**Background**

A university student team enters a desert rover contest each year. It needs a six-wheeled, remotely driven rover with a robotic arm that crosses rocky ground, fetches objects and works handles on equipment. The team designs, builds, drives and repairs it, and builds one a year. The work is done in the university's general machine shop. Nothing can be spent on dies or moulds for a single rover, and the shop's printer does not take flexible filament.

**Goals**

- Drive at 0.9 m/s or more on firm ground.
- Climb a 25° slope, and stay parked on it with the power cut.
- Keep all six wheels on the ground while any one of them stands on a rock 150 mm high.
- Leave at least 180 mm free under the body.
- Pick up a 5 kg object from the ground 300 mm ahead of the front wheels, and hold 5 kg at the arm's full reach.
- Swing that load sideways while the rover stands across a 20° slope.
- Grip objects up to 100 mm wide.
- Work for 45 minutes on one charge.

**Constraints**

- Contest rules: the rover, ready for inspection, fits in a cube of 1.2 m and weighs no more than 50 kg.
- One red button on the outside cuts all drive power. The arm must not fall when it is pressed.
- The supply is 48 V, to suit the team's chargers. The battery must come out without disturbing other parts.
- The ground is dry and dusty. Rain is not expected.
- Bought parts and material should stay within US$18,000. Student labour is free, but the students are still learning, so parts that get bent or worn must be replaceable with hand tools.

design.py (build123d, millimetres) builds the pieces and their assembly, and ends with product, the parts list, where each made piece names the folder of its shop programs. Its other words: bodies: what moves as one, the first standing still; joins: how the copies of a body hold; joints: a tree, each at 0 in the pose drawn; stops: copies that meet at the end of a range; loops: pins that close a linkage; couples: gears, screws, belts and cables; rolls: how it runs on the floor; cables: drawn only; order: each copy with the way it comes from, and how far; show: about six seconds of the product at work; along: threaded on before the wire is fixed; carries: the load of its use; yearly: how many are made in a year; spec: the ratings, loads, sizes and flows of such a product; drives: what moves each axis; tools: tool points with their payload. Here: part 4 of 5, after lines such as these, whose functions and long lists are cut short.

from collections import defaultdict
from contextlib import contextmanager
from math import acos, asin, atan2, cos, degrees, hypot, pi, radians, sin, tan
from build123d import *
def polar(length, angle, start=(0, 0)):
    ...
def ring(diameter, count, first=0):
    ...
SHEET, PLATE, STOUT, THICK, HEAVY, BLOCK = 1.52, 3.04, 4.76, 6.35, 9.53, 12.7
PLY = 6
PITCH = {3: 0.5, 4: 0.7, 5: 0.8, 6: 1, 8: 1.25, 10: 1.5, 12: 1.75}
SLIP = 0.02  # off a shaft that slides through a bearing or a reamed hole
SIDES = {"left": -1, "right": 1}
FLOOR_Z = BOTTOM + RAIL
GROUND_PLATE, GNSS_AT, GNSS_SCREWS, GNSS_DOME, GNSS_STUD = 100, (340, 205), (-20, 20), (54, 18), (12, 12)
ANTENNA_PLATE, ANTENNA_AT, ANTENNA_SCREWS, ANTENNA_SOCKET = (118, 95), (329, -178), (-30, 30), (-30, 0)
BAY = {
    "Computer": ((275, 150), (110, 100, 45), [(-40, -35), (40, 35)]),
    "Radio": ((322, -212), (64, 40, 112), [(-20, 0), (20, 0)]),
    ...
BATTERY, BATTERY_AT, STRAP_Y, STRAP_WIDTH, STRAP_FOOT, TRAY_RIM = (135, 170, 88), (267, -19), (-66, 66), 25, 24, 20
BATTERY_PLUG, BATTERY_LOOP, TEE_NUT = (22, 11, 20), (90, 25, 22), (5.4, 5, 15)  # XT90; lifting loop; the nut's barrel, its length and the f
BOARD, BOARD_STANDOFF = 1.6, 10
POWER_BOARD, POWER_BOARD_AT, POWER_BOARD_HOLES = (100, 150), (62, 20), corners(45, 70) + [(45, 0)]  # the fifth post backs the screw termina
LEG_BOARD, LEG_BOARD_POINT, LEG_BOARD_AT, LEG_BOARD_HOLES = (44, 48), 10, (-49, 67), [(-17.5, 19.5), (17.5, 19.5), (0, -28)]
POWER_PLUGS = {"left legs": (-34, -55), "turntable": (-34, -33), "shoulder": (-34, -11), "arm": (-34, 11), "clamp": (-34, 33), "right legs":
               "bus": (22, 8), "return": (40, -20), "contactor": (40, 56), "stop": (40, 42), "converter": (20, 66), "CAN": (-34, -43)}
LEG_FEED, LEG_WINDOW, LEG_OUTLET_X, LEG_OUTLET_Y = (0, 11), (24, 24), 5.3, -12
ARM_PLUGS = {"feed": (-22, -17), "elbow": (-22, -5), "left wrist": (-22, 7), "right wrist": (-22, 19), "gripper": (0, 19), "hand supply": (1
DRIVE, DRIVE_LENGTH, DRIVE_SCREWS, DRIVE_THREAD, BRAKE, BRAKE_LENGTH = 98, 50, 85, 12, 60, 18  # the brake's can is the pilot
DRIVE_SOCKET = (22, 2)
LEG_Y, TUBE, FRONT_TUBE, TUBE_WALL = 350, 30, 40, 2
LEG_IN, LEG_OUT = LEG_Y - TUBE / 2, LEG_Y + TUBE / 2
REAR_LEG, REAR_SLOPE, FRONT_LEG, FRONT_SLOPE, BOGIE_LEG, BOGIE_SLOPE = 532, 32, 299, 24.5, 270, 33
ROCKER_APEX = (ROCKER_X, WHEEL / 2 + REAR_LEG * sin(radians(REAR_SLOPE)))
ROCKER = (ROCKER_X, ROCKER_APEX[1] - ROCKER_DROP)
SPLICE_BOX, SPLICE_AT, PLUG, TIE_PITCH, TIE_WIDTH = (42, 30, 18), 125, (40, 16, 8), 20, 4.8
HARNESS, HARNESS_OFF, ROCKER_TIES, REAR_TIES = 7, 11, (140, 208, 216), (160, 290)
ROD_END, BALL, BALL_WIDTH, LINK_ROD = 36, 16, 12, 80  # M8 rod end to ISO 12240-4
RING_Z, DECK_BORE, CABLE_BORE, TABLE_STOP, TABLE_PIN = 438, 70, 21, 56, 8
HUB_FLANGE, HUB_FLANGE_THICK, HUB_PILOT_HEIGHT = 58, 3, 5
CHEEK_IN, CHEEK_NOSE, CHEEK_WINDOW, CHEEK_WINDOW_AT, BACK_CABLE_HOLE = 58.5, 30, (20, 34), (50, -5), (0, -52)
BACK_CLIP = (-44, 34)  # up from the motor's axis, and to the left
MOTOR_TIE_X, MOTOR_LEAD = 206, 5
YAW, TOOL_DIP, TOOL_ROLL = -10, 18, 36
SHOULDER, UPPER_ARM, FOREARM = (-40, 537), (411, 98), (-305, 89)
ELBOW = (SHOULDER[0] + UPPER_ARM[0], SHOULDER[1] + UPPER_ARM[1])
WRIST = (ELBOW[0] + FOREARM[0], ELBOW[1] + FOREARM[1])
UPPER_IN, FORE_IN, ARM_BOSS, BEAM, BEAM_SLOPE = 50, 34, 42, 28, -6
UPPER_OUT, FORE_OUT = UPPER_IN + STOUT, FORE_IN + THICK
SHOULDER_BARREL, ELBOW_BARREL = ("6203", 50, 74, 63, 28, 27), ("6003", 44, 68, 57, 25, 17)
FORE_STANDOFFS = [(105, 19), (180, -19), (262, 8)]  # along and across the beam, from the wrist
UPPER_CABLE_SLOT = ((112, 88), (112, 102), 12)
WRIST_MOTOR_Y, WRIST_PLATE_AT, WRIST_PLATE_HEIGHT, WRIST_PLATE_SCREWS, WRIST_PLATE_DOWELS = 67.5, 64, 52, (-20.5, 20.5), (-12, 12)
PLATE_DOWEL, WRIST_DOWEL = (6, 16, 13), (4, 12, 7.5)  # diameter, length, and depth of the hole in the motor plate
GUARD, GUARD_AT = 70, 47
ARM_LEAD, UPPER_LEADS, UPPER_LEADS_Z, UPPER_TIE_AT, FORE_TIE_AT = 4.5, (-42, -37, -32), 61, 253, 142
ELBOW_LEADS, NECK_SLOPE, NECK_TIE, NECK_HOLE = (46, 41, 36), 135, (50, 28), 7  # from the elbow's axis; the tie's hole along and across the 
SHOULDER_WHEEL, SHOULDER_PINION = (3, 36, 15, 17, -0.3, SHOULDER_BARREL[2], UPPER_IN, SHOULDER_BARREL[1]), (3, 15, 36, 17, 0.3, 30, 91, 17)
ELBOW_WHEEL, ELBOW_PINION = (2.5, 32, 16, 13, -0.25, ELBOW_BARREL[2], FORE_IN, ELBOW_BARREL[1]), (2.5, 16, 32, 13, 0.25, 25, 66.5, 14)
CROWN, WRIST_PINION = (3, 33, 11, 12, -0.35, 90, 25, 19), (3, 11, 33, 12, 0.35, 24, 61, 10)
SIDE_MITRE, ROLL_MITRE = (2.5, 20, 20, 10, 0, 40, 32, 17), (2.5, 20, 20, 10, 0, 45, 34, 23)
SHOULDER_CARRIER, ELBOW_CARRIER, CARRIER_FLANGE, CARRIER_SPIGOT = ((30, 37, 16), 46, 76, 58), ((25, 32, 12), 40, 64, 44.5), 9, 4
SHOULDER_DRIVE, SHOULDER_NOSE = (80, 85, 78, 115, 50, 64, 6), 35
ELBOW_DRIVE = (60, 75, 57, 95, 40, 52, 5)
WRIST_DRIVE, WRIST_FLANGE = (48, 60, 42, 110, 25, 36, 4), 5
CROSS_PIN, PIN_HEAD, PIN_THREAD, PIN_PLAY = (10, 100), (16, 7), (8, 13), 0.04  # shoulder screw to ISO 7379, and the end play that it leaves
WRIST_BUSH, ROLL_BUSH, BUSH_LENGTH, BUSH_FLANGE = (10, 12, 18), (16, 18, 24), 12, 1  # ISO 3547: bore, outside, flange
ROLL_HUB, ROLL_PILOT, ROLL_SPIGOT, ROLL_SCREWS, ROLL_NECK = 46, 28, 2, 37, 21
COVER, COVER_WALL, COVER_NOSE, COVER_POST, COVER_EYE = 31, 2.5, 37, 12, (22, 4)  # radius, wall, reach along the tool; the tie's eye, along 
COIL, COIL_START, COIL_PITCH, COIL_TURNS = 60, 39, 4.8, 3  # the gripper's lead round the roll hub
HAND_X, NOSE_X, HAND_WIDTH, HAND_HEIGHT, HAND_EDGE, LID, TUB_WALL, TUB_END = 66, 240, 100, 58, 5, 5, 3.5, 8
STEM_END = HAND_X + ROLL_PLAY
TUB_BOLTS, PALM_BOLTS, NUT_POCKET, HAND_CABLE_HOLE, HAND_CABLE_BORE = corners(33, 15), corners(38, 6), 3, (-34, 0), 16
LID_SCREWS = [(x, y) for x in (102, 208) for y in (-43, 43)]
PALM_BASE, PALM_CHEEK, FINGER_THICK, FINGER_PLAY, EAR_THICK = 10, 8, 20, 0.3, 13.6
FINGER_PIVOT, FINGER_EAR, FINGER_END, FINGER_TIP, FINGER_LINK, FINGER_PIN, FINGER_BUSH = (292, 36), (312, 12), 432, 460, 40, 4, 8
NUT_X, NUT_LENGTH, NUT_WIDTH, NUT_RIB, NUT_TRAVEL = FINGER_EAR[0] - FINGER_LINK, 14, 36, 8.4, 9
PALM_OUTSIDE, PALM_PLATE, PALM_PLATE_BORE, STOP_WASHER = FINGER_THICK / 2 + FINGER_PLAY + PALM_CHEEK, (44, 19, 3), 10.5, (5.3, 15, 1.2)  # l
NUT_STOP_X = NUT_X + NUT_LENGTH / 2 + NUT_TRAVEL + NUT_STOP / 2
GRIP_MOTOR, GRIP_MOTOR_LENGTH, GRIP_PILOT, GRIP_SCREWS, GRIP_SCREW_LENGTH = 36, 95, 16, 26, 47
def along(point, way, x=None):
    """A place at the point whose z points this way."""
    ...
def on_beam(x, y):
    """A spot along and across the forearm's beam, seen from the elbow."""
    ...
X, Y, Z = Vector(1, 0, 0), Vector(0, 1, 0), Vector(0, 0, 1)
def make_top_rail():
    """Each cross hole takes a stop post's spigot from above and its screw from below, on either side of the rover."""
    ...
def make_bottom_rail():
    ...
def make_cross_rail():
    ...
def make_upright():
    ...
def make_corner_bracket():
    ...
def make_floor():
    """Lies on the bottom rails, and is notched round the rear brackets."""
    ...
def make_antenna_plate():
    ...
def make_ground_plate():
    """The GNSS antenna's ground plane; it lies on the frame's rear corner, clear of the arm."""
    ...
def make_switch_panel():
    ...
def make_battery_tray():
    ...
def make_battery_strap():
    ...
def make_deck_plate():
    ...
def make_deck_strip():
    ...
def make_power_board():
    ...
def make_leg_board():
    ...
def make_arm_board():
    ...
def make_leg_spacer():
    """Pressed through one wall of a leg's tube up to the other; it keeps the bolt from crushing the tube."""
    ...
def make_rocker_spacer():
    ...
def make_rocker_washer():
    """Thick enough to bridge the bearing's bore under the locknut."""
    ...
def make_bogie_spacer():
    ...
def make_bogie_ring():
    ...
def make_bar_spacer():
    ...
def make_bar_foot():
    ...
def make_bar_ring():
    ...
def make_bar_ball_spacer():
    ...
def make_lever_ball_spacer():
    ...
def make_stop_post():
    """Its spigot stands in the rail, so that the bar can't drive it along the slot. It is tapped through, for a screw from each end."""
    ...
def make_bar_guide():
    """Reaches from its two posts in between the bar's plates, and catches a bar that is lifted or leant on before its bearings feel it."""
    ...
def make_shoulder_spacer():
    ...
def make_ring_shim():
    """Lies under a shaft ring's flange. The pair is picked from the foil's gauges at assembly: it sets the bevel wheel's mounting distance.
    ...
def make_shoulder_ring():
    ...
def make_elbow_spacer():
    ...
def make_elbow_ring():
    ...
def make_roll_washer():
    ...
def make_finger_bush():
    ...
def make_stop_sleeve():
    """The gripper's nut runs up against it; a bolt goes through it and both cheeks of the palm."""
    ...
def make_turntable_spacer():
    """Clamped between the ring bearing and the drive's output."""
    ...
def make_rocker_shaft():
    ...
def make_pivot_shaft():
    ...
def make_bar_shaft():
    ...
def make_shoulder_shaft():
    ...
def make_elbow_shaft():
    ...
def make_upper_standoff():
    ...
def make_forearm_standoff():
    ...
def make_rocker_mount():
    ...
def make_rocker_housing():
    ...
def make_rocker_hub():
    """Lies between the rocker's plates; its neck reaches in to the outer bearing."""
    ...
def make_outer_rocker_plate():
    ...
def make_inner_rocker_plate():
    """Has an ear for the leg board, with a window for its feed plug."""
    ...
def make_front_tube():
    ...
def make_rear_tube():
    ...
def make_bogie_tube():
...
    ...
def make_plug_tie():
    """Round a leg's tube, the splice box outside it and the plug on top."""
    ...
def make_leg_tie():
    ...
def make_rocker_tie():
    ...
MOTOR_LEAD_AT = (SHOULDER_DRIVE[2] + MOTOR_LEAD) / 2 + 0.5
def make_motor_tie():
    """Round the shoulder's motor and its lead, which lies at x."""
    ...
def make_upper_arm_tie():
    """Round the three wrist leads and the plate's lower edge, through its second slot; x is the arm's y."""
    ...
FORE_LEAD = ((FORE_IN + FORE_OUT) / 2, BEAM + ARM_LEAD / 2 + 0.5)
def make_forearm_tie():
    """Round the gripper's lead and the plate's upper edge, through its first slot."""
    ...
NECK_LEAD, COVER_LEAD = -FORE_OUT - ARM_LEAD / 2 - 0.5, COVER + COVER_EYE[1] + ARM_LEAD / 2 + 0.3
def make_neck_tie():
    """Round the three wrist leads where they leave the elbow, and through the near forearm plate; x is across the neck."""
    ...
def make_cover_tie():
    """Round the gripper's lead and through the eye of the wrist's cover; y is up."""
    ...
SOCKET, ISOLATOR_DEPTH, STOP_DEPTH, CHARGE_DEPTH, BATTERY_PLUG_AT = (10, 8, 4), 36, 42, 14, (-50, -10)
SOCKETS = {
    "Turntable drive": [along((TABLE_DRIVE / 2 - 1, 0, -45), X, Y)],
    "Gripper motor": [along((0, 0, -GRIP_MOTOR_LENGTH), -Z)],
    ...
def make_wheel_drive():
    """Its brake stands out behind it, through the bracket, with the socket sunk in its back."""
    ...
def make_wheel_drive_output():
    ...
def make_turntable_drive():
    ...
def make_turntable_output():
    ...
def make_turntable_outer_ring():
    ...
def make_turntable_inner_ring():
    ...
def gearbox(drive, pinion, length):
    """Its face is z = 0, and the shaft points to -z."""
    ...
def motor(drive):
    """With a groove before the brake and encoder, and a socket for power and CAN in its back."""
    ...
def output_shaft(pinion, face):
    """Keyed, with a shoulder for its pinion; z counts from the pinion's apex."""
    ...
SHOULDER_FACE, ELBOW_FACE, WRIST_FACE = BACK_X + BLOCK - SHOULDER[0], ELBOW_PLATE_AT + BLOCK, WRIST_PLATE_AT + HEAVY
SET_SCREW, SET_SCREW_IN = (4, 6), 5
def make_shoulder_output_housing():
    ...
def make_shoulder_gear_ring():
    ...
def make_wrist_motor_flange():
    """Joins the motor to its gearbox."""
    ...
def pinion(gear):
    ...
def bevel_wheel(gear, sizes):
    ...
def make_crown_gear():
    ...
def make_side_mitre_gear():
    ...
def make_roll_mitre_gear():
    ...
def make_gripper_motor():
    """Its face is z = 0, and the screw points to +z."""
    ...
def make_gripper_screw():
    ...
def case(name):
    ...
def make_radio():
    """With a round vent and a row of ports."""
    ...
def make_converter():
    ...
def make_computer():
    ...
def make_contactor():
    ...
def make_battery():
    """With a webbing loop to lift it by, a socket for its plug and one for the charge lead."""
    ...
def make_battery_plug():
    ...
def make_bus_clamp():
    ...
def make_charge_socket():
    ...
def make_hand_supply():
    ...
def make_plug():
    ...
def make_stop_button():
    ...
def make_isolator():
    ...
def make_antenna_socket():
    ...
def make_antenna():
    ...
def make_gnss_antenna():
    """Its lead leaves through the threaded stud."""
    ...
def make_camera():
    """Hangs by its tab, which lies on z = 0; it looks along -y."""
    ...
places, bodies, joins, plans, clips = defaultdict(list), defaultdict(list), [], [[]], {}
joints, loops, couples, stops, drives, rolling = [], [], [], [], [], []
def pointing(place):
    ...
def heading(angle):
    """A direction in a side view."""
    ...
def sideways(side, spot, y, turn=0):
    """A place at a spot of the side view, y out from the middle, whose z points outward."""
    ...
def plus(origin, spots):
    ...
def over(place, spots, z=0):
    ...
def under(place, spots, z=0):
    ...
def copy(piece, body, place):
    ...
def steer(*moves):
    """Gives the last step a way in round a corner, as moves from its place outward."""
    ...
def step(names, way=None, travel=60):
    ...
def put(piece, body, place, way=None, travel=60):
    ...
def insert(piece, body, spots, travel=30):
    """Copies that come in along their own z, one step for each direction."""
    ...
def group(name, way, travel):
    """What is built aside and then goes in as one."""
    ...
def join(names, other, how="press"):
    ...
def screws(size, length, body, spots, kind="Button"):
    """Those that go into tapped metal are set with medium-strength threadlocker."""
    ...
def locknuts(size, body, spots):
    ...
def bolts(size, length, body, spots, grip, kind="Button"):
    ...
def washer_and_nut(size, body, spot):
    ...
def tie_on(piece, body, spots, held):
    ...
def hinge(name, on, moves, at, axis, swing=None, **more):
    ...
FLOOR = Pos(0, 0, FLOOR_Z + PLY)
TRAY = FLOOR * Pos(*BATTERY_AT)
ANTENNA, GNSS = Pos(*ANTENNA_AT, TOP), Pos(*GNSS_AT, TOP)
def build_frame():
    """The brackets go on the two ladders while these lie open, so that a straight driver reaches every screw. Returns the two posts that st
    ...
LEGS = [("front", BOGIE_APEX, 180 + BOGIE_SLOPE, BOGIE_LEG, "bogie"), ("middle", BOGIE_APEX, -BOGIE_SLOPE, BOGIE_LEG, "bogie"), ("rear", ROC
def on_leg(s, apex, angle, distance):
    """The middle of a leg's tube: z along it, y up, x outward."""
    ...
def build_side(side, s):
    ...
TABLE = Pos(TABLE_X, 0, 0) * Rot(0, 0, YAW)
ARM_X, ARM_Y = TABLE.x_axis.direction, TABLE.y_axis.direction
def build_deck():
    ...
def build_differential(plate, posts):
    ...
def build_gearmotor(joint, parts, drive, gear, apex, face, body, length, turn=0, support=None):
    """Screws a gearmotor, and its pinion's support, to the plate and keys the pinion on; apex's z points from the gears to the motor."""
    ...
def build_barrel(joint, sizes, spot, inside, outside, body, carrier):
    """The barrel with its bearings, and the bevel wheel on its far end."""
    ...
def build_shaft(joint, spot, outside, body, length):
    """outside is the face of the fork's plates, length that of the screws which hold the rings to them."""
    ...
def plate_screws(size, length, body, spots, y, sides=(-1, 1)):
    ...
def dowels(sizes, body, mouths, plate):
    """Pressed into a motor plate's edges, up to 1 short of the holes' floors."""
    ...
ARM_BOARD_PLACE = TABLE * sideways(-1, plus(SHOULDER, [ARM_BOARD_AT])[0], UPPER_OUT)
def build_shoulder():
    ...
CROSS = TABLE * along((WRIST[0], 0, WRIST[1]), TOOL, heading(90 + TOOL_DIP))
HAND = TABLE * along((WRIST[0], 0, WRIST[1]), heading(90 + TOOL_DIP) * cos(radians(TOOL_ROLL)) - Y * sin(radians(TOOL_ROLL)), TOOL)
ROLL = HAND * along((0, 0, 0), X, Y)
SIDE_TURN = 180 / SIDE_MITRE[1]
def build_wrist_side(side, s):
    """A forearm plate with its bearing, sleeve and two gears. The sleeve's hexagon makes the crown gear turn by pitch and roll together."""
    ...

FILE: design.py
def build_wrist_drive(side, s):
    apex = TABLE * along((WRIST[0], s * WRIST_MOTOR_Y, WRIST[1]), heading(BEAM_SLOPE), Y * -s)
    with group(f"{side} wrist drive", ARM_Y * s, 50):
        front = apex * Pos(0, 0, WRIST_PLATE_AT) * Rot(0, 0, 90)
        dowels(WRIST_DOWEL, "forearm", [front * mouth for mouth in wrist_dowel_places()], put("Wrist motor plate", "forearm", front))
        unit, small = build_gearmotor(f"{side} wrist", ["gearbox", "motor flange"], WRIST_DRIVE, WRIST_PINION, apex, WRIST_FACE, "forearm", 20, s * (BEAM_SLOPE - SIDE_TURN) * CROWN[1] / CROWN[2])
    guard = TABLE * sideways(s, polar(GUARD_AT, BEAM_SLOPE, WRIST), 2 * WRIST_MOTOR_Y - FORE_OUT, BEAM_SLOPE)
    insert("Pinion guard", "forearm", [guard])
    screws(4, 65, "forearm", over(guard, guard_screws(), PLATE), "Cap")
    return unit, small


def build_forearm(unit, small):
    with group("forearm", ARM_X, 420):
        large = build_barrel("Elbow", ELBOW_BARREL, ELBOW, FORE_IN, FORE_OUT, "forearm", "upper arm")
        right = build_wrist_side("right", 1)
        standoffs = plus(ELBOW, [on_beam(*spot) for spot in FORE_STANDOFFS])
        insert("Forearm standoff", "forearm", [TABLE * along((x, FORE_IN, z), -Y) for x, z in standoffs])
        tip, head = (TABLE * sideways(s, WRIST, CROSS_PIN[1] / 2) for s in (-1, 1))
        insert("Wrist washer", "wrist", [head * Pos(0, 0, -PIN_WASHER)])
        insert("Wrist pin", "wrist", [head], 130)
        put("Wrist cross", "wrist", CROSS, -ARM_Y, 90)
        left = build_wrist_side("left", -1)
        plate_screws(5, 16, "forearm", plus(ELBOW, forearm_screws()), FORE_OUT)
        insert("Wrist washer", "wrist", [tip * Pos(0, 0, -PIN_WASHER)])
        washer_and_nut(PIN_THREAD[0], "wrist", tip)
        insert("Set screw", "wrist", [CROSS * along((0, 0, (SLIP - CROSS_PIN[0]) / 2 - SET_SCREW[1]), -Z)], 15)
        halves = [CROSS * Rot(0, 0, turn) for turn in (0, 180)]
        covers = [put("Wrist cover", "wrist", half, half.x_axis.direction, 35) for half in halves]
        screws(4, 25, "wrist", [half * along((COVER + 0.5, 0, 0), X) for half in halves])
    build_shaft("Elbow", ELBOW, UPPER_OUT, "upper arm", 16)
    with group("hand", pointing(ROLL), 90):
        hub = put("Roll hub", "hand", ROLL * Pos(0, 0, ROLL_MITRE[6]))
        join(insert("Roll bush", "hand", under(ROLL, [(0, 0)], ROLL_MITRE[6] + ROLL_SPIGOT) + over(ROLL, [(0, 0)], HAND_X - BUSH_FLANGE)), hub)
        rolled = put("Roll mitre gear", "hand", ROLL, -pointing(ROLL), 20)
        plate = put("Hand plate", "hand", ROLL * Pos(0, 0, HAND_X), pointing(ROLL), 30)
        screws(4, 45, "hand", over(ROLL, ring(ROLL_SCREWS, 4, 45), TUB_START), "Cap")
        with group("tub", pointing(ROLL), 40):
            tub = put("Gripper tub", "hand", HAND)
            join(insert("Insert", "hand", over(HAND, LID_SCREWS, LID_Z)), tub)
            for spots in (tub_nuts(TUB_BOLTS), tub_nuts(PALM_BOLTS)):
                locknuts(4, "hand", [HAND * spot for spot in spots])
                steer(pointing(HAND * spots[0]) * 6, pointing(HAND) * 60)
        screws(4, 20, "hand", under(ROLL, TUB_BOLTS, HAND_X), "Cap")
        join(insert("Hand bush", "hand", under(ROLL, [HAND_CABLE_HOLE], HAND_X), THICK + 2), plate)
    insert("Roll washer", "wrist", [ROLL * Pos(0, 0, STEM_END)], 200)
    insert("Locknut M8", "wrist", [ROLL * Pos(0, 0, STEM_END + 3)], 200)
    tie_on("Cover tie", "wrist", [CROSS * Pos(0, 0, COVER_EYE[0]) * Rot(0, 0, -90)], covers[:1])
    hinge("elbow", "upper arm", "forearm", (TABLE * Pos(ELBOW[0], 0, ELBOW[1])).position, ARM_Y, (0, 160))
    couples.append({"follows": "elbow pinion", "drive": "elbow", "ratio": -ELBOW_WHEEL[1] / ELBOW_WHEEL[2], "between": [small, large]})
    drives.append({"joint": "elbow", "by": unit, "rated": 68, "peak": 110, "speed": 30, "brake": True})
    droop = TOOL_DIP - BEAM_SLOPE
    hinge("wrist pitch", "forearm", "wrist", CROSS.position, ARM_Y, (droop - 90, droop + 90))
    hinge("wrist roll", "wrist", "hand", CROSS.position, pointing(ROLL), (TOOL_ROLL - 180, TOOL_ROLL + 180))
    for (side, s), (plate, crown, mitre), joint, other in zip(SIDES.items(), (left, right), ("wrist pitch", "wrist roll"), ("wrist roll", "wrist pitch")):
        unit, small = build_wrist_drive(side, s)
        couples.append({"follows": f"{side} mitre", "drive": "wrist roll", "ratio": -s, "between": [mitre, rolled]})
        couples.append({"follows": f"{side} wrist pinion", "drive": f"{side} crown", "ratio": s * CROWN[1] / CROWN[2], "between": [small, crown]})
        drives.append({"joint": joint, "by": unit, "with": other, "rated": 31, "peak": 50, "speed": 45 if joint == "wrist pitch" else 60, "brake": True})
    x, z = polar(FORE_TIE_AT, BEAM_SLOPE, WRIST)
    tie_on("Forearm tie", "forearm", [TABLE * along((x, 0, z), heading(BEAM_SLOPE), Y)], right[:1])
    x, z = polar(NECK_TIE[0], NECK_SLOPE, ELBOW)
    tie_on("Neck tie", "forearm", [TABLE * along((x, 0, z), heading(NECK_SLOPE), heading(NECK_SLOPE - 90))], left[:1])


def build_gripper():
    forward, up, nose = pointing(ROLL), pointing(HAND), ROLL * Pos(0, 0, NOSE_X)
    halves = {"left": HAND, "right": HAND * Rot(180, 0, 0)}
    with group("palm", forward, 120):
        palm = put("Palm", "hand", HAND)
        unit = step([copy("Gripper motor", "hand", nose), copy("Gripper screw", "screw", nose)], -forward, 80)
        insert("Palm plate", "hand", [nose * Pos(0, 0, PALM_BASE)], 90)
        screws(3, 20, "hand", over(nose, ring(GRIP_SCREWS, 2), PALM_BASE + PLATE), "Cap")
    screws(4, 25, "hand", over(nose, PALM_BOLTS, PALM_BASE), "Cap")
    tips = []
    with group("fingers", forward, 90):
        nut = put("Drive nut", "nut", ROLL * Pos(0, 0, NUT_X))
        join(insert("Link pin", "nut", over(HAND, [(NUT_X, s * FINGER_EAR[1]) for s in (-1, 1)], -FINGER_THICK / 2)), nut)
        for side, half in halves.items():
            body, link = f"{side} finger", f"{side} finger link"
            insert("Finger link", link, [half * Pos(NUT_X, FINGER_EAR[1], EAR_THICK / 2 + 0.15)], 15)
            with group(body, -pointing(half), 30):
                finger = put("Finger", body, half)
                join(insert("Link pin", body, over(half, [FINGER_EAR], -FINGER_THICK / 2)), finger)  # the palm's cheeks keep it in
                tips += insert("Fingertip", body, [half])
                join(tips[-1:] + insert("Finger pad", body, [half * PAD_SEAT], 10), finger, "glue")
                insert("Finger bush", "hand", over(half, [FINGER_PIVOT], -FINGER_THICK / 2 - FINGER_PLAY))
            insert("Finger link", link, under(half, [(NUT_X, FINGER_EAR[1])], -EAR_THICK / 2 - 0.15), 15)
            hinge(body, "hand", body, (half * Pos(*FINGER_PIVOT)).position, pointing(half))
            hinge(link, "nut", link, (half * Pos(NUT_X, FINGER_EAR[1])).position, pointing(half))
            loops.append({"between": [link, body], "at": list((half * Pos(*FINGER_EAR)).position), "axis": list(up)})
    bolts(5, 45, "hand", over(HAND, [(FINGER_PIVOT[0], s * FINGER_PIVOT[1]) for s in (-1, 1)], PALM_OUTSIDE), 2 * PALM_OUTSIDE, "Cap")
    spot, face = [(NUT_STOP_X, 0)], PALM_OUTSIDE + STOP_WASHER[2]
    stop = insert("Stop sleeve", "hand", over(HAND, spot, -PALM_OUTSIDE), 45)
    insert("Stop washer", "hand", over(HAND, spot, PALM_OUTSIDE) + under(HAND, spot, -PALM_OUTSIDE))
    bolts(5, 50, "hand", over(HAND, spot, face), 2 * face, "Cap")
    insert("Gripper lid", "hand", [HAND], 20)
    screws(3, 10, "hand", over(HAND, LID_SCREWS, HAND_HEIGHT / 2))
    joints.append({"name": "grip", "type": "slide", "on": "hand", "moves": "nut", "at": list((ROLL * Pos(0, 0, NUT_X)).position), "axis": list(forward), "range": [0, NUT_TRAVEL]})
    hinge("grip screw", "hand", "screw", nose.position, forward)
    couples.append({"follows": "grip screw", "drive": "grip", "ratio": -360 / PITCH[8], "between": [unit[1], nut]})
    stops.extend([{"joint": "grip", "at": 0, "between": tips}, {"joint": "grip", "at": NUT_TRAVEL, "between": [nut, stop[0]]}])
    drives.append({"joint": "grip", "by": unit, "rated": 1550, "peak": 2400, "speed": 2.7, "brake": False})
    return palm


POSTS = build_frame()
for side, s in SIDES.items():
    build_side(side, s)
build_differential(build_deck(), POSTS)
build_forearm(*build_shoulder())
PALM = build_gripper()


# ---------------------------------------------------------------- wiring
# Rails
#   48 V, 60 A: battery > its plug > main fuse > isolator > contactor > power board, on 10 mm2 leads. The blade fuses are rated for 58 V.
#   48 V, 3 A: from the isolator's side of the contactor through the control fuse beside it and the stop button to the precharge PTC,
#              the contactor's coil and, by a 2 A fuse, the converter. The stop button so cuts all from the battery, and every brake closes:
#              a drive that a rolling wheel still feeds closes its brake 0.1 s after the computer falls silent.
#              Until the contactor closes, the PTC also feeds the sleeping bus: twelve drivers at 1.5 W and 2 W for clamp and lamps, 20 W of the 40 that it can.
#   54.6 V, 5 A: charge socket on the switch panel > blocking diode > fuse 7 A beside the pack > its charge port, on 1 mm2. The open pins are dead.
#   12 V, 5 A: converter > computer and radio. 5 V, 1 A: the computer's USB > camera and navigation unit.
#   12 V, 4 A: hand supply on the arm board, fuse 2 A > gripper.
# Each drive holds its own driver, encoder and brake output, and takes 48 V and CAN through one four-core cable.
#   Left and right legs, fuse 20 A, 2.5 mm2, CAN A: power board > leg board > splice boxes > plugs > three wheel drives of 8 A peak with their brakes.
#   Turntable, fuse 5 A, and shoulder, fuse 10 A, 1 mm2, CAN B: straight from the power board; the shoulder's rises through the turntable.
#   Arm, fuse 10 A, 1.5 mm2, CAN B: through the turntable to the arm board > elbow (5 A peak), two wrist motors (2 A peak), gripper (3 A peak).
#   Bus clamp, fuse 10 A, 1.5 mm2: burns off above 56 V what the drives return when the battery is full or cut off.
# Computer: CAN A and B to the power board, Ethernet to the radio, USB to camera and navigation unit. Radio: coax to the antenna's socket.
# Navigation unit: coax, with 3.3 V for its amplifier, to the GNSS antenna on top of the frame.
# CAN A ends in the resistors of the two middle drives, CAN B in the computer and on the arm board.
cables = []
COLOURS = {"red": "#a01c20", "black": "#18181a", "yellow": "#d8b030", "orange": "#d8703c", "blue": "#3070b0", "white": "#d8d8d4"}
PLUG_HEIGHT = BOARD_STANDOFF + BOARD + 8


def cable(diameter, colour, *runs, widest=80):
    """Runs are (body, corners). Each corner is rounded as widely as its two legs allow."""
    spots = [(body, spot) for body, some in runs for spot in some]
    legs = [b - a for (_, a), (_, b) in zip(spots, spots[1:])]
    room = [leg.length / (1 if k in (0, len(legs) - 1) else 2) for k, leg in enumerate(legs)]
    ways = [leg.normalized() for leg in legs]
    through = [(*spots[0], ways[0])]
    for k, (body, spot) in enumerate(spots[1:-1]):
        cut = min(room[k], room[k + 1], widest)
        through += [(body, spot - ways[k] * cut, ways[k]), (body, spot + ways[k + 1] * cut, ways[k + 1])]
    through.append((*spots[-1], ways[-1]))
    kept = [here for k, here in enumerate(through) if k == 0 or (here[1] - through[k - 1][1]).length > 0.01]
    cables.append({"d": diameter, "finish": f"{COLOURS[colour]} rubber", "through": [[body, [round(v, 2) for v in spot], [round(v, 4) for v in way]] for body, spot, way in kept]})


def points(place, *spots):
    return [(place * Pos(*spot)).position for spot in spots]


def lead(name, number, length):
    """The mouth of a unit's socket, and a corner so far out from it."""
    return points(places[name][0] * SOCKETS[name][number], (0, 0, SOCKET[2]), (0, 0, SOCKET[2] + length))


def board_lead(name, length):
    return points(FLOOR * Pos(*POWER_BOARD_AT) * Pos(*POWER_PLUGS[name]), (0, 0, PLUG_HEIGHT), (0, 0, PLUG_HEIGHT + length))


def clipped(name, *distances):
    """Corners on the line through a clip."""
    return points(clips[name], *((0, distance, 0) for distance in distances))


def bundled(middle, offset):
    """The corners of a wire that keeps so far off the middle of its bundle."""
    spots = [middle[0] + offset]
    for a, b, c in zip(middle, middle[1:], middle[2:] + [middle[-1] * 2 - middle[-2]]):
        way = (b - a).normalized()
        mitre = way + (c - b).normalized()
        spots.append(spots[-1] + way * ((b - spots[-1]).dot(mitre) / way.dot(mitre)))
    return spots


def bay_cable(diameter, colour, start, end, *between):
    cable(diameter, colour, ("frame", [*start, *points(Pos(), *between), *end[::-1]]))


def wire_bay():
    """No lead crosses over the battery, so that it lifts straight out."""
    top = SHEET + BATTERY[2] - 8 + BATTERY_PLUG[2]
    minus, live = (points(TRAY * Pos(*BATTERY_PLUG_AT), (0, y, top), (0, y, top + 28)) for y in (-5.5, 5.5))
    bay_cable(7, "red", live, lead("Main fuse", 0, 70), (165, 20, 416))
    bay_cable(7, "red", lead("Main fuse", 1, 62), lead("Isolator", 1, 40))
    bay_cable(7, "red", lead("Isolator", 0, 30), lead("Contactor", 1, 55), (250, 110, 410))
    bay_cable(7, "red", lead("Contactor", 0, 40), board_lead("bus", 65))
    bay_cable(7, "black", minus, board_lead("return", 80))
    pack, socket = ([[spot + Y * y for spot in lead(name, 0, 20)] for y in (-2, 2)] for name in ("Battery", "Charge socket"))
    bay_cable(3, "red", pack[0], lead("Charge fuse", 0, 85))
    bay_cable(3, "red", lead("Charge fuse", 1, 18), lead("Charge diode", 0, 26))
    bay_cable(3, "red", lead("Charge diode", 1, 70), socket[1], (165, 178, 378), (300, 178, 392))
    bay_cable(3, "black", pack[1], socket[0], (192, 40, 400), (196, 150, 400))
    stud, lying = points(GNSS, (0, 0, SHEET - GNSS_STUD[1])), FLOOR_Z + PLY + 1.6
    bay_cable(3, "black", stud, lead("Navigation unit", 1, 24), (*GNSS_AT, lying), (300, 220, lying), (60, 220, lying), (6, 220, lying), (6, 160, lying), (6, -85, lying), (10, -100, 330))
    bay_cable(3, "red", lead("Contactor", 1, 14), lead("Control fuse", 1, 48))
    bay_cable(3, "red", lead("Control fuse", 0, 30), [spot - X * 3 for spot in board_lead("contactor", 35)])
    bay_cable(3, "white", lead("Contactor", 2, 22), board_lead("contactor", 55))
    bay_cable(3, "yellow", lead("Stop button", 0, 25), board_lead("stop", 75), (250, 215, 425))
    bay_cable(4, "red", lead("Converter", 0, 25), board_lead("converter", 65), (145, -150, 390), (145, 45, 385))
    bay_cable(4, "red", lead("Bus clamp", 0, 35), board_lead("clamp", 30))
    bay_cable(3, "yellow", lead("Converter", 1, 35), lead("Computer", 1, 70), (170, -120, 425), (170, 90, 432))
    bay_cable(3, "black", lead("Converter", 2, 25), lead("Radio", 1, 45), (220, -160, 415))
    bay_cable(5, "blue", lead("Computer", 0, 70), lead("Radio", 2, 30), (350, 115, 420), (350, -100, 395))
    bay_cable(3, "white", lead("Computer", 2, 85), board_lead("CAN", 90), (140, 90, 435))
    bay_cable(3, "black", lead("Computer", 3, 55), lead("Navigation unit", 0, 70), (160, 120, 405), (155, -70, 420))
    bay_cable(3, "black", lead("Computer", 4, 40), lead("Camera", 0, 40), (130, 110, 395), (-20, -90, 385))
    bay_cable(2.5, "black", lead("Radio", 0, ANTENNA_AT[1] - BAY["Radio"][0][1] - BAY["Radio"][1][1] / 2 - SOCKET[2]), points(ANTENNA * Pos(*ANTENNA_SOCKET), (0, 0, -14)))
    bay_cable(5, "orange", lead("Turntable drive", 0, 40), board_lead("turntable", 50))


def leg_points(s, apex, angle, *spots):
    """Spots along a leg from its apex, out from its middle, and up."""
    return [(on_leg(s, apex, angle, a) * Pos(out, up, 0)).position for a, out, up in spots]


def wire_leg(side, s):
    rocker, bogie, tied, boxed = f"{side} rocker", f"{side} bogie", (TUBE + HARNESS) / 2 + 0.5, TUBE / 2 + 11
    pcb = sideways(s, plus(ROCKER, [LEG_BOARD_AT])[0], LEG_IN + BOARD_STANDOFF, 0)
    feed = ROCKER[1] + LEG_BOARD_AT[1] + LEG_FEED[1]
    hanging = board_lead(f"{side} legs", 55) + [Vector(-5, s * 150, 365)] + clipped(f"{side} rail", *(s * up for up in (85, 6, -46)))
    rising = [Vector(-140, s * 295, 222)] + clipped(rocker, *(s * up for up in (-30, 0, 12))) + [Vector(pcb.position.X, s * y, feed) for y in (290, LEG_IN)]
    cable(HARNESS, "black", ("frame", hanging), (rocker, rising))
    front, rear = (points(pcb, *((way * (LEG_BOARD[0] / 2 + x), -s * LEG_OUTLET_Y, BOARD + 6) for x in (0, reach))) for way, reach in ((-1, 30), (1, 50)))
    mouths = [length - SPLICE_AT - SPLICE_BOX[0] / 2 + 2.2 for leg, apex, angle, length, carrier in LEGS]
    first, second, third = ROCKER_TIES
    trunk = leg_points(s, ROCKER_APEX, 180 + FRONT_SLOPE, (first - 35, tied + 6, 36), (first - 10, tied, HARNESS_OFF), (first + 18, tied, HARNESS_OFF),
                       (second - 18, tied, -HARNESS_OFF), (third + 21, tied, -HARNESS_OFF), (FRONT_LEG - 20, 42, 8))
    cable(HARNESS, "black", (rocker, front + trunk), (bogie, leg_points(s, *LEGS[0][1:3], (50, 40, 30), (mouths[0] - 30, boxed, 4), (mouths[0], boxed, 4))))
    cable(HARNESS - 1, "black", (bogie, leg_points(s, *LEGS[0][1:3], (mouths[0], boxed, -4), (10, boxed + 2, -4)) + leg_points(s, *LEGS[1][1:3], (40, boxed + 2, -4), (mouths[1], boxed, 0))))
    first, second = REAR_TIES
    cable(HARNESS, "black", (rocker, rear + leg_points(s, *LEGS[2][1:3], (first - 50, 0, tied), (second + 20, 0, tied), (second + 50, boxed + 4, tied + 4), (mouths[2] - 22, boxed, 0), (mouths[2], boxed, 0))))
    for (leg, apex, angle, length, carrier), mouth in zip(LEGS, mouths):
        body, foot, plug, top = f"{side} {carrier}", mouth + SPLICE_BOX[0] - 4.4, length - SPLICE_AT, (TUBE + PLUG[2]) / 2
        socket = TUBE / 2 + THICK - BRAKE_LENGTH + DRIVE_SOCKET[1]
        for colour, k in (("red", 1), ("black", -1)):
            rise = 62 + 8 * k
            cable(3, colour, (body, leg_points(s, apex, angle, (foot, boxed, 2 * k + 2), (foot + 17, boxed, 2 * k + 2), (foot + 8, 14, rise), (mouth - 20, 4 * k, rise), (mouth - 20, 4 * k, top), (plug - PLUG[0] / 2, 4 * k, top))))
            cable(3, colour, (body, leg_points(s, apex, angle, (plug + PLUG[0] / 2, 4 * k, top), (foot + 24, 4 * k, top), (length - 50, -8, 48 + 4 * k), (length + 22, -18, 40 + 4 * k), (length + 4 * k, -22, 3), (length + 4 * k, socket, 3))))
        cable(2.5, "yellow", (body, leg_points(s, apex, angle, (foot, boxed, -5), (foot + 15, boxed, -5), (foot + 28, 18, -42), (length - 20, -16, -42), (length, -16, -4), (length, socket, -4))))


def gripper_coil():
    """The corners of the loose turns round the roll hub, from the cover's tie to the hand's hole; they open and close by half a turn as the hand rolls."""
    hole = (CROSS.inverse() * ROLL * Pos(*HAND_CABLE_HOLE)).position
    sweep, count = 360 * COIL_TURNS + degrees(atan2(hole.Y, hole.X)) % 360 - 30, 4 * COIL_TURNS + 1
    turns = [(*polar(COIL / 2 / cos(radians(sweep / count / 2)), (k + 0.5) * sweep / count), COIL_START + 1 + k * COIL_PITCH * sweep / count / 360) for k in range(count)]
    return points(CROSS, *turns, (hole.X, hole.Y, turns[-1][2]))

def wire_arm():
    upper, board = TABLE * Pos(SHOULDER[0], 0, SHOULDER[1]), ARM_BOARD_PLACE
    hole_z, back = SHOULDER[1] + BACK_CABLE_HOLE[1], SHOULDER[0] + SHOULDER_FACE + SHOULDER_DRIVE[1] + SHOULDER_DRIVE[3] + SOCKET[2]

    def climb(name, x, y, z):
        """From a plug on the power board through its clip on the floor, and up through the turntable."""
        drop, *held = (clips[name].position + X * reach for reach in (24, -7, -22))
        return board_lead(name, 24) + [Vector(drop.X, drop.Y, FLOOR_Z + PLUG_HEIGHT + 30), drop, *held] + points(TABLE, (x, y, drop.Z), (x, y, z))

    def plug(name, length):
        return points(board * Pos(*ARM_PLUGS[name]), (0, 0, PLUG_HEIGHT), (0, 0, PLUG_HEIGHT + length))

    def beam(*spots):
        return [points(TABLE, (ELBOW[0] + on_beam(a, up)[0], y, ELBOW[1] + on_beam(a, up)[1]))[0] for a, y, up in spots]

    run, tied = climb("shoulder", -3.5, -2, hole_z + 3.5), SHOULDER[1] - MOTOR_LEAD_AT
    cable(MOTOR_LEAD, "black", ("frame", run[:-1]),
          ("turntable", run[-1:] + points(TABLE, (110, 0, hole_z + 3.5), (160, 0, tied), (back + 22, 0, tied), (back + 22, 0, SHOULDER[1]), (back, 0, SHOULDER[1]))), widest=22)
    run = climb("arm", 3.5, 3, clips["turntable"].position.Z)
    held = run[-1:] + clipped("turntable", BACK_CLIP[1], -4, -28)
    slack = points(TABLE, (185, -58, 505), (185, -97, 510), (62, -86, 510))  # pays out as the shoulder rises
    entry = clipped("upper arm", -24, -4, 16) + [plug("feed", 28)[1] - ARM_X * 20] + plug("feed", 28)[::-1]
    for colour, (x, y) in zip(("red", "black", "yellow"), ring(3.8, 3)):
        wire, first, last = bundled(run[:-1] + held + slack + entry, Vector(x, y, 0)), len(run) - 1, -len(entry)
        cable(3, colour, ("frame", wire[:first]), ("turntable", wire[first:last]), ("upper arm", wire[last:]), widest=22)
    (x, low), (x, high), width = UPPER_CABLE_SLOT
    heights = [low + k * (high - low) / 3 for k in range(4)]
    elbow = UPPER_ARM[0] - ELBOW_FACE - ELBOW_DRIVE[1] - ELBOW_DRIVE[3] - SOCKET[2]
    cable(ARM_LEAD, "red", ("upper arm", plug("elbow", 16) + points(upper, (x, -92, heights[0]), (x, 0, heights[0] + 4), (x + 30, 0, UPPER_ARM[1]), (elbow, 0, UPPER_ARM[1]))))
    rear = WRIST_FACE + WRIST_DRIVE[1] + WRIST_DRIVE[3] + SOCKET[2]
    for k, (name, s) in enumerate((("left wrist", -1), ("right wrist", 1), ("gripper", 0))):
        z, beside, radius, outside = heights[k + 1], UPPER_LEADS[k], ELBOW_LEADS[k], -(FORE_OUT + UPPER_IN) / 2
        # Round the elbow the leads lie outside the near forearm plate, which parts them from the bevel gears
        bend = [polar(radius / cos(radians(22.5)), angle, UPPER_ARM) for angle in (-67.5, -22.5, 22.5)]
        run = plug(name, 16 + 4 * k) + points(upper, (x, -92 - 4 * k, z), (x, beside + 8, z), (x + 50, beside, UPPER_LEADS_Z), (345, beside, UPPER_LEADS_Z),
                                              (380, outside, UPPER_ARM[1] - radius), *((a, outside, b) for a, b in bend[:2]))
        neck = points(upper, (bend[2][0], outside, bend[2][1]), *((a, NECK_LEAD, b) for a, b in plus(UPPER_ARM, [on_neck(NECK_TIE[0] + a, radius) for a in (-20, 20)])))
        if s:
            across = beam((285, -WRIST_MOTOR_Y - 25, 40), (290, -WRIST_MOTOR_Y, 0)) if s < 0 else beam((268, NECK_LEAD, 48), (272, WRIST_MOTOR_Y, 48), (rear + 34, WRIST_MOTOR_Y, 0))
            cable(ARM_LEAD, "orange", ("upper arm", run), ("forearm", neck + across + beam((rear, s * WRIST_MOTOR_Y, 0))))
        else:
            loop = beam((84, 14, 31), (52, 14, 31), (52, 4, -20), (90, -14, -20), (90, -14, 52))  # hangs behind the cover, and pays out as the hand pitches
            coil = gripper_coil()
            inside = points(HAND, (95, *HAND_CABLE_HOLE), (120, 0, 0)) + lead("Gripper motor", 0, 0)[:1]
            cable(ARM_LEAD, "orange", ("upper arm", run), ("forearm", neck + beam((252, NECK_LEAD, 38), (240, FORE_LEAD[0] - 10, 38), (200, *FORE_LEAD), (112, *FORE_LEAD)) + loop),
                  ("wrist", points(CROSS, (COVER_LEAD + 8, 0, -12), (COVER_LEAD, 0, 10), (COVER_LEAD, 0, COIL_START + 1)) + coil[:6]), ("hand", coil[6:] + inside))
    cable(2.5, "red", ("upper arm", lead("Hand supply", 0, 14) + points(board, (52, ARM_PLUGS["hand supply"][1], PLUG_HEIGHT + 16)) + plug("hand supply", 16)[::-1]))


wire_bay()
for side, s in SIDES.items():
    wire_leg(side, s)
wire_arm()


def copies(piece, shape):
    return [place * shape for place in places[piece]]


if __name__ == "__main__":
    assembly = Compound(children=[
        *copies("Bottom rail", make_bottom_rail()),  # Bottom rail
        *copies("Cross rail", make_cross_rail()),  # Cross rail
        *copies("Double T-nut", make_t_nut("Double T-nut")),  # Double T-nut
        *copies("T-nut", make_t_nut("T-nut")),  # T-nut
        *copies("Floor", make_floor()),  # Floor
        *copies("Computer", make_computer()),  # Computer
        *copies("Radio", make_radio()),  # Radio
        *copies("Converter", make_converter()),  # Converter
        *copies("Navigation unit", case("Navigation unit")),  # Navigation unit
        *copies("Contactor", make_contactor()),  # Contactor
        *copies("Main fuse", case("Main fuse")),  # Main fuse
        *copies("Control fuse", case("Control fuse")),  # Control fuse
        *copies("Charge fuse", case("Charge fuse")),  # Charge fuse
        *copies("Charge diode", case("Charge diode")),  # Charge diode
        *copies("Tee nut", make_tee_nut()),  # Tee nut
        *copies("Bus clamp", make_bus_clamp()),  # Bus clamp
        *copies("Board standoff", make_board_standoff()),  # Board standoff
        *copies("Power board", make_power_board()),  # Power board
        *copies("Upright", make_upright()),  # Upright
        *copies("Top rail", make_top_rail()),  # Top rail
        *copies("Camera", make_camera()),  # Camera
        *copies("Corner bracket", make_corner_bracket()),  # Corner bracket
        *copies("Switch panel", make_switch_panel()),  # Switch panel
        *copies("Stop button", make_stop_button()),  # Stop button
        *copies("Stop button nut", make_nut(22, 26, 4)),  # Stop button nut
        *copies("Charge socket", make_charge_socket()),  # Charge socket
        *copies("Charge socket nut", make_nut(16, 19, 3)),  # Charge socket nut
        *copies("Isolator", make_isolator()),  # Isolator
        *copies("Battery tray", make_battery_tray()),  # Battery tray
        *copies("Battery", make_battery()),  # Battery
        *copies("Battery plug", make_battery_plug()),  # Battery plug
        *copies("Battery strap", make_battery_strap()),  # Battery strap
        *copies("Antenna plate", make_antenna_plate()),  # Antenna plate
        *copies("Antenna socket", make_antenna_socket()),  # Antenna socket
        *copies("Antenna nut", make_nut(6.35, 8, 2)),  # Antenna nut
        *copies("Antenna", make_antenna()),  # Antenna
        *copies("Ground plate", make_ground_plate()),  # Ground plate
        *copies("GNSS antenna", make_gnss_antenna()),  # GNSS antenna
        *copies("GNSS antenna nut", make_nut(GNSS_STUD[0], 16, 4)),  # GNSS antenna nut
        *copies("Clip 5", make_clip(MOTOR_LEAD)),  # Clip 5
        *copies("Clip 7", make_clip(HARNESS)),  # Clip 7
        *copies("Rocker housing", make_rocker_housing()),  # Rocker housing
        *copies("Rocker spacer", make_rocker_spacer()),  # Rocker spacer
        *copies("Rocker mount", make_rocker_mount()),  # Rocker mount
        *copies("Inner rocker plate", make_inner_rocker_plate()),  # Inner rocker plate
        *copies("Leg board", make_leg_board()),  # Leg board
        *copies("Rocker hub", make_rocker_hub()),  # Rocker hub
        *copies("Front tube", make_front_tube()),  # Front tube
        *copies("Leg spacer", make_leg_spacer()),  # Leg spacer
        *copies("Rear tube", make_rear_tube()),  # Rear tube
        *copies("Outer rocker plate", make_outer_rocker_plate()),  # Outer rocker plate
        *copies("Knuckle", make_knuckle()),  # Knuckle
        *copies("Bogie spacer", make_bogie_spacer()),  # Bogie spacer
        *copies("Rocker shaft", make_rocker_shaft()),  # Rocker shaft
        *copies("Rocker washer", make_rocker_washer()),  # Rocker washer
        *copies("Bogie ring", make_bogie_ring()),  # Bogie ring
        *copies("Bogie plate", make_bogie_plate()),  # Bogie plate
        *copies("Bogie tube", make_bogie_tube()),  # Bogie tube
        *copies("Pivot shaft", make_pivot_shaft()),  # Pivot shaft
        *copies("Drive bracket", make_drive_bracket()),  # Drive bracket
        *copies("Wheel drive", make_wheel_drive()),  # Wheel drive
        *copies("Wheel drive output", make_wheel_drive_output()),  # Wheel drive output
        *copies("Splice block", make_splice_block()),  # Splice block
        *copies("Grey splice box", make_splice_box()),  # Grey splice box
        *copies("Drive plug", make_plug()),  # Drive plug
        *copies("Plug tie", make_plug_tie()),  # Plug tie
        *copies("Hub adapter", make_hub_adapter()),  # Hub adapter
        *copies("Black rim", make_rim()),  # Black rim
        *copies("Black tyre", make_tyre()),  # Black tyre
        *copies("Wheel disc", make_wheel_disc()),  # Wheel disc
        *copies("Tapping screw", make_tapping_screw()),  # Tapping screw
        *copies("Green splice box", make_splice_box()),  # Green splice box
        *copies("Green rim", make_rim()),  # Green rim
        *copies("Green tyre", make_tyre()),  # Green tyre
        *copies("Rocker tie", make_rocker_tie()),  # Rocker tie
        *copies("Leg tie", make_leg_tie()),  # Leg tie
        *copies("Deck plate", make_deck_plate()),  # Deck plate
        *copies("Turntable outer ring", make_turntable_outer_ring()),  # Turntable outer ring
        *copies("Turntable inner ring", make_turntable_inner_ring()),  # Turntable inner ring
        *copies("Turntable drive", make_turntable_drive()),  # Turntable drive
        *copies("Turntable output", make_turntable_output()),  # Turntable output
        *copies("Turntable spacer", make_turntable_spacer()),  # Turntable spacer
        *copies("Torque plate", make_torque_plate()),  # Torque plate
        *copies("Torque pad", make_torque_pad()),  # Torque pad
        *copies("Deck strip", make_deck_strip()),  # Deck strip
        *copies("Bar foot", make_bar_foot()),  # Bar foot
        *copies("Bar hub", make_bar_hub()),  # Bar hub
        *copies("Bar ring", make_bar_ring()),  # Bar ring
        *copies("Bar plate", make_bar_plate()),  # Bar plate
        *copies("Bar spacer", make_bar_spacer()),  # Bar spacer
        *copies("Bar shaft", make_bar_shaft()),  # Bar shaft
        *copies("Stop post", make_stop_post()),  # Stop post
        *copies("Bar guide", make_bar_guide()),  # Bar guide
        *copies("Link rod", make_pin(8, -LINK_ROD, 0)),  # Link rod
        *copies("Jam nut", make_nut(8, 13, 4)),  # Jam nut
        *copies("Rod end", make_rod_end()),  # Rod end
        *copies("Rod end ball", make_rod_end_ball()),  # Rod end ball
        *copies("Lever ball spacer", make_lever_ball_spacer()),  # Lever ball spacer
        *copies("Bar ball spacer", make_bar_ball_spacer()),  # Bar ball spacer
        *copies("Turntable hub", make_turntable_hub()),  # Turntable hub
        *copies("Hub bush", make_cable_bush(CABLE_BORE, HUB_DROP + HUB_FLANGE_THICK + HUB_PILOT_HEIGHT)),  # Hub bush
        *copies("Base plate", make_base_plate()),  # Base plate
        *copies("Shoulder motor plate", make_shoulder_motor_plate()),  # Shoulder motor plate
        *copies("Back bush", make_cable_bush(CABLE_BORE, BLOCK)),  # Back bush
        *copies("Shoulder output housing", make_shoulder_output_housing()),  # Shoulder output housing
        *copies("Shoulder gear ring", make_shoulder_gear_ring()),  # Shoulder gear ring
        *copies("Shoulder motor", motor(SHOULDER_DRIVE)),  # Shoulder motor
        *copies("Shoulder drive shaft", output_shaft(SHOULDER_PINION, SHOULDER_FACE)),  # Shoulder drive shaft
        *copies("Shoulder carrier", make_shoulder_carrier()),  # Shoulder carrier
        *copies("Shoulder needle bearing", make_needle_bearing(*SHOULDER_CARRIER[0])),  # Shoulder needle bearing
        *copies("Shoulder pinion", pinion(SHOULDER_PINION)),  # Shoulder pinion
        *copies("Shoulder cover", make_shoulder_cover()),  # Shoulder cover
        *copies("Set screw", make_pin(SET_SCREW[0], -SET_SCREW[1], 0)),  # Set screw
        *copies("Cheek", make_cheek()),  # Cheek
        *copies("Motor tie", make_motor_tie()),  # Motor tie
        *copies("Shoulder barrel", make_shoulder_barrel()),  # Shoulder barrel
        *copies("Shoulder wheel", bevel_wheel(SHOULDER_WHEEL, SHOULDER_BARREL)),  # Shoulder wheel
        *copies("Shoulder key", make_key(SHOULDER_BARREL[4])),  # Shoulder key
        *copies("Shoulder snap ring", make_snap_ring(SHOULDER_BARREL[1])),  # Shoulder snap ring
        *copies("Shoulder spacer", make_shoulder_spacer()),  # Shoulder spacer
        *copies("Upper arm plate", make_upper_arm_plate()),  # Upper arm plate
        *copies("Grommet", make_grommet()),  # Grommet
        *copies("Upper standoff", make_upper_standoff()),  # Upper standoff
        *copies("Elbow motor plate", make_elbow_motor_plate()),  # Elbow motor plate
        *copies("Elbow gearbox", gearbox(ELBOW_DRIVE, ELBOW_PINION, ELBOW_DRIVE[1])),  # Elbow gearbox
        *copies("Elbow motor", motor(ELBOW_DRIVE)),  # Elbow motor
        *copies("Elbow drive shaft", output_shaft(ELBOW_PINION, ELBOW_FACE)),  # Elbow drive shaft
        *copies("Elbow carrier", make_elbow_carrier()),  # Elbow carrier
        *copies("Elbow needle bearing", make_needle_bearing(*ELBOW_CARRIER[0])),  # Elbow needle bearing
        *copies("Elbow pinion", pinion(ELBOW_PINION)),  # Elbow pinion
        *copies("Elbow cover", make_elbow_cover()),  # Elbow cover
        *copies("Fork stiffener", make_fork_stiffener()),  # Fork stiffener
        *copies("Ring shim", make_ring_shim()),  # Ring shim
        *copies("Shoulder ring", make_shoulder_ring()),  # Shoulder ring
        *copies("Shoulder shaft", make_shoulder_shaft()),  # Shoulder shaft
        *copies("Arm board", make_arm_board()),  # Arm board
        *copies("Hand supply", make_hand_supply()),  # Hand supply
        *copies("Upper arm tie", make_upper_arm_tie()),  # Upper arm tie
        *copies("Elbow barrel", make_elbow_barrel()),  # Elbow barrel
        *copies("Elbow wheel", bevel_wheel(ELBOW_WHEEL, ELBOW_BARREL)),  # Elbow wheel
        *copies("Elbow key", make_key(ELBOW_BARREL[4])),  # Elbow key
        *copies("Elbow snap ring", make_snap_ring(ELBOW_BARREL[1])),  # Elbow snap ring
        *copies("Elbow spacer", make_elbow_spacer()),  # Elbow spacer
        *copies("Forearm plate", make_forearm_plate()),  # Forearm plate
        *copies("Wrist sleeve", make_wrist_sleeve()),  # Wrist sleeve
        *copies("Wrist bush", make_bush(*WRIST_BUSH)),  # Wrist bush
        *copies("Side mitre gear", make_side_mitre_gear()),  # Side mitre gear
        *copies("Circlip", make_circlip()),  # Circlip
        *copies("Crown gear", make_crown_gear()),  # Crown gear
        *copies("Crown ring", make_crown_ring()),  # Crown ring
        *copies("Forearm standoff", make_forearm_standoff()),  # Forearm standoff
        *copies("Wrist cross", make_wrist_cross()),  # Wrist cross
        *copies("Wrist pin", make_wrist_pin()),  # Wrist pin
        *copies("Wrist washer", make_wrist_washer()),  # Wrist washer
        *copies("Wrist cover", make_wrist_cover()),  # Wrist cover
        *copies("Elbow ring", make_elbow_ring()),  # Elbow ring
        *copies("Elbow shaft", make_elbow_shaft()),  # Elbow shaft
        *copies("Roll hub", make_roll_hub()),  # Roll hub
        *copies("Roll bush", make_bush(*ROLL_BUSH)),  # Roll bush
        *copies("Roll mitre gear", make_roll_mitre_gear()),  # Roll mitre gear
        *copies("Hand plate", make_hand_plate()),  # Hand plate
        *copies("Gripper tub", make_gripper_tub()),  # Gripper tub
        *copies("Insert", make_ring(3, 4, 6, -6)),  # Insert
        *copies("Hand bush", make_cable_bush(HAND_CABLE_BORE, THICK)),  # Hand bush
        *copies("Roll washer", make_roll_washer()),  # Roll washer
        *copies("Wrist motor plate", make_wrist_motor_plate()),  # Wrist motor plate
        *copies("Wrist gearbox", gearbox(WRIST_DRIVE, WRIST_PINION, WRIST_DRIVE[1] - WRIST_FLANGE)),  # Wrist gearbox
        *copies("Wrist motor flange", make_wrist_motor_flange()),  # Wrist motor flange
        *copies("Wrist motor", motor(WRIST_DRIVE)),  # Wrist motor
        *copies("Wrist drive shaft", output_shaft(WRIST_PINION, WRIST_FACE)),  # Wrist drive shaft
        *copies("Wrist pinion", pinion(WRIST_PINION)),  # Wrist pinion
        *copies("Pinion guard", make_pinion_guard()),  # Pinion guard
        *copies("Forearm tie", make_forearm_tie()),  # Forearm tie
        *copies("Neck tie", make_neck_tie()),  # Neck tie
        *copies("Cover tie", make_cover_tie()),  # Cover tie
        *copies("Palm", make_palm()),  # Palm
        *copies("Gripper motor", make_gripper_motor()),  # Gripper motor
        *copies("Gripper screw", make_gripper_screw()),  # Gripper screw
        *copies("Palm plate", make_palm_plate()),  # Palm plate
        *copies("Stop sleeve", make_stop_sleeve()),  # Stop sleeve
        *copies("Stop washer", make_ring(*STOP_WASHER)),  # Stop washer
        *copies("Drive nut", make_drive_nut()),  # Drive nut
        *copies("Link pin", make_pin(FINGER_PIN, 0, FINGER_THICK)),  # Link pin
        *copies("Finger link", make_finger_link()),  # Finger link
        *copies("Finger", make_finger()),  # Finger
        *copies("Fingertip", make_fingertip()),  # Fingertip
        *copies("Finger pad", make_finger_pad()),  # Finger pad
        *copies("Finger bush", make_finger_bush()),  # Finger bush
        *copies("Gripper lid", make_gripper_lid()),  # Gripper lid
        *copies("Bearing 6001 inner ring", make_inner_ring("6001")),  # Bearing 6001 inner ring
        *copies("Bearing 6001 outer ring", make_outer_ring("6001")),  # Bearing 6001 outer ring
        *copies("Bearing 6003 inner ring", make_inner_ring("6003")),  # Bearing 6003 inner ring
        *copies("Bearing 6003 outer ring", make_outer_ring("6003")),  # Bearing 6003 outer ring
        *copies("Bearing 6004 inner ring", make_inner_ring("6004")),  # Bearing 6004 inner ring
        *copies("Bearing 6004 outer ring", make_outer_ring("6004")),  # Bearing 6004 outer ring
        *copies("Bearing 6203 inner ring", make_inner_ring("6203")),  # Bearing 6203 inner ring
        *copies("Bearing 6203 outer ring", make_outer_ring("6203")),  # Bearing 6203 outer ring
        *copies("Bearing 7201 inner ring", make_inner_ring("7201")),  # Bearing 7201 inner ring
        *copies("Bearing 7201 outer ring", make_outer_ring("7201")),  # Bearing 7201 outer ring
        *copies("Bearing F6804 inner ring", make_inner_ring("F6804")),  # Bearing F6804 inner ring
        *copies("Bearing F6804 outer ring", make_outer_ring("F6804")),  # Bearing F6804 outer ring
        *copies("Button screw M3x5", make_screw("Button", 3, 5)),  # Button screw M3x5
        *copies("Button screw M3x8", make_screw("Button", 3, 8)),  # Button screw M3x8
        *copies("Button screw M3x10", make_screw("Button", 3, 10)),  # Button screw M3x10
        *copies("Button screw M4x10", make_screw("Button", 4, 10)),  # Button screw M4x10
        *copies("Button screw M4x12", make_screw("Button", 4, 12)),  # Button screw M4x12
        *copies("Button screw M4x16", make_screw("Button", 4, 16)),  # Button screw M4x16
        *copies("Button screw M4x20", make_screw("Button", 4, 20)),  # Button screw M4x20
        *copies("Button screw M4x25", make_screw("Button", 4, 25)),  # Button screw M4x25
        *copies("Button screw M5x8", make_screw("Button", 5, 8)),  # Button screw M5x8
        *copies("Button screw M5x10", make_screw("Button", 5, 10)),  # Button screw M5x10
        *copies("Button screw M5x12", make_screw("Button", 5, 12)),  # Button screw M5x12
        *copies("Button screw M5x16", make_screw("Button", 5, 16)),  # Button screw M5x16
        *copies("Button screw M5x20", make_screw("Button", 5, 20)),  # Button screw M5x20
        *copies("Button screw M5x30", make_screw("Button", 5, 30)),  # Button screw M5x30
        *copies("Button screw M5x35", make_screw("Button", 5, 35)),  # Button screw M5x35
        *copies("Button screw M5x45", make_screw("Button", 5, 45)),  # Button screw M5x45
        *copies("Button screw M6x20", make_screw("Button", 6, 20)),  # Button screw M6x20
        *copies("Button screw M6x30", make_screw("Button", 6, 30)),  # Button screw M6x30
        *copies("Button screw M8x16", make_screw("Button", 8, 16)),  # Button screw M8x16
        *copies("Button screw M8x40", make_screw("Button", 8, 40)),  # Button screw M8x40
        *copies("Button screw M8x50", make_screw("Button", 8, 50)),  # Button screw M8x50
        *copies("Cap screw M3x20", make_screw("Cap", 3, 20)),  # Cap screw M3x20
        *copies("Cap screw M4x20", make_screw("Cap", 4, 20)),  # Cap screw M4x20
        *copies("Cap screw M4x25", make_screw("Cap", 4, 25)),  # Cap screw M4x25
        *copies("Cap screw M4x45", make_screw("Cap", 4, 45)),  # Cap screw M4x45
        *copies("Cap screw M4x50", make_screw("Cap", 4, 50)),  # Cap screw M4x50
        *copies("Cap screw M4x65", make_screw("Cap", 4, 65)),  # Cap screw M4x65
        *copies("Cap screw M5x25", make_screw("Cap", 5, 25)),  # Cap screw M5x25
        *copies("Cap screw M5x35", make_screw("Cap", 5, 35)),  # Cap screw M5x35
        *copies("Cap screw M5x45", make_screw("Cap", 5, 45)),  # Cap screw M5x45
        *copies("Cap screw M5x50", make_screw("Cap", 5, 50)),  # Cap screw M5x50
        *copies("Cap screw M6x16", make_screw("Cap", 6, 16)),  # Cap screw M6x16
        *copies("Cap screw M6x25", make_screw("Cap", 6, 25)),  # Cap screw M6x25
        *copies("Cap screw M6x35", make_screw("Cap", 6, 35)),  # Cap screw M6x35
        *copies("Dowel 4x12", make_pin(4, 0, 12)),  # Dowel 4x12
        *copies("Dowel 6x16", make_pin(6, 0, 16)),  # Dowel 6x16
        *copies("Dowel 6x36", make_pin(6, 0, 36)),  # Dowel 6x36
        *copies("Dowel 8x22", make_pin(8, 0, 22)),  # Dowel 8x22
        *copies("Locknut M4", make_nut(4, *LOCKNUTS[4])),  # Locknut M4
        *copies("Locknut M5", make_nut(5, *LOCKNUTS[5])),  # Locknut M5
        *copies("Locknut M8", make_nut(8, *LOCKNUTS[8])),  # Locknut M8
        *copies("Locknut M10", make_nut(10, *LOCKNUTS[10])),  # Locknut M10
        *copies("Locknut M12", make_nut(12, *LOCKNUTS[12])),  # Locknut M12
        *copies("Washer M8", make_ring(*WASHERS[8])),  # Washer M8
        *copies("Washer M10", make_ring(*WASHERS[10])),  # Washer M10
    ])

ALUMINIUM, EXTRUDED, BENT, STAINLESS = "aluminium 6061-T6", "aluminium 6063-T6", "aluminium 5052-H32", "stainless steel 303"
MADE = {
    (EXTRUDED, "aluminium"): ["Top rail", "Bottom rail", "Cross rail", "Upright", "Front tube", "Rear tube", "Bogie tube"],
    (BENT, "aluminium"): ["Corner bracket", "Battery tray", "Battery strap"],
    (ALUMINIUM, "aluminium"): [
        "Switch panel", "Deck plate", "Rocker mount", "Rocker housing", "Rocker hub", "Outer rocker plate", "Inner rocker plate", "Bogie plate", "Drive bracket",
        "Wheel disc", "Bar plate", "Bar hub", "Turntable hub", "Base plate", "Cheek", "Shoulder motor plate", "Shoulder barrel", "Elbow barrel",
        "Upper arm plate", "Elbow motor plate", "Forearm plate", "Wrist motor plate", "Pinion guard", "Upper standoff", "Forearm standoff", "Leg spacer",
        "Rocker spacer", "Bogie spacer", "Bogie ring", "Bar spacer", "Bar foot", "Bar ring", "Bar ball spacer", "Lever ball spacer", "Stop post", "Shoulder spacer",
        "Shoulder ring", "Elbow spacer", "Elbow ring", "Shoulder carrier", "Elbow carrier", "Crown ring", "Fork stiffener", "Turntable spacer", "Torque pad", "Bar guide",
        "Ground plate"],
    (ALUMINIUM, "#4a4c50 anodised aluminium"): ["Knuckle"],
    (ALUMINIUM, "black anodised aluminium"): ["Hub adapter", "Roll hub", "Hand plate"],
    (STAINLESS, "stainless steel"): ["Rocker shaft", "Pivot shaft", "Bar shaft", "Shoulder shaft", "Elbow shaft", "Wrist sleeve", "Wrist cross", "Rocker washer", "Roll washer", "Finger bush",
                                     "Wrist washer", "Stop sleeve"],
    ("stainless steel 304", "stainless steel"): ["Finger link", "Ring shim", "Palm plate"],
    ("stainless spring steel 301", "stainless steel"): ["Torque plate"],
    ("phosphor bronze", "bronze"): ["Drive nut"],
    ("plywood", "plywood"): ["Floor", "Antenna plate"],
    ("plywood", "teak"): ["Deck strip"],
    ("PETG", "#1c1c1e plastic"): ["Black rim"],
    ("PETG", "#4fb574 plastic"): ["Green rim"],
    ("PETG", "#4a4c52 plastic"): ["Grey splice box", "Shoulder cover", "Elbow cover"],
    ("PETG", "#8fc4a0 plastic"): ["Green splice box"],
    ("ABS", "#454c5e plastic"): ["Gripper tub"],
    ("ABS", "white plastic"): ["Gripper lid"],
    ("PA12", "white plastic"): ["Finger"],
    ("PA12", "black plastic"): ["Palm"],
    ("PA12", "#b4b4b8 plastic"): ["Wrist cover"],
    ("rubber NR", "black rubber"): ["Fingertip", "Black tyre"],
    ("rubber NR", "#4fb574 rubber"): ["Green tyre"],
    ("rubber NR", "#e8e8e4 rubber"): ["Finger pad"],
    ("FR4", "#1d6a45 plastic"): ["Power board", "Leg board"],
    ("FR4", "#a01822 plastic"): ["Arm board"],
}


def folder(piece):
    return piece.lower().removeprefix("black ").removeprefix("green ").removeprefix("grey ").replace(" ", "_")


def threads(size, spots, start, end, male=False, pitch=None):
    return [{"male": male, "d": size, "pitch": pitch or PITCH[size], "from": [x, y, start], "to": [x, y, end]} for x, y in spots]


def unit(name, finish, material, grams, tapping=None):
    return {"bought": name, "finish": finish, "material": material, "grams": grams, **({"threads": tapping} if tapping else {})}


def gear_name(gear, kind, bore="H7"):
    return f"hardened steel {kind}, module {gear[0]}, {gear[1]} teeth, for a mate of {gear[2]}, bore {gear[7]} {bore}"


def set_screw_thread(gear):
    return [{"male": False, "d": 4, "pitch": PITCH[4], "from": [0, gear[5] / 2, gear[6] - SET_SCREW_IN], "to": [0, gear[7] / 2, gear[6] - SET_SCREW_IN]}]


def face_threads(drive):
    return threads(drive[6], ring(drive[5], 4, 45), 0, 14)


def bay_unit(piece, name, finish, material, grams):
    return {piece: unit(name, finish, material, grams, threads(4, BAY[piece][2], 0, 8))}


WHEEL_ACTUATOR = "brushless actuator 48 V 125 W of frame 98, 9:1 planetary, 10 N m rated, 25 peak, with power-off spring brake of 1 N m, encoder and CAN driver"
TABLE_ACTUATOR = "hollow-shaft servo actuator 48 V 150 W, 100:1 strain wave of size 20, 52 N m rated, 107 peak, with brake, absolute encoder and CAN driver"
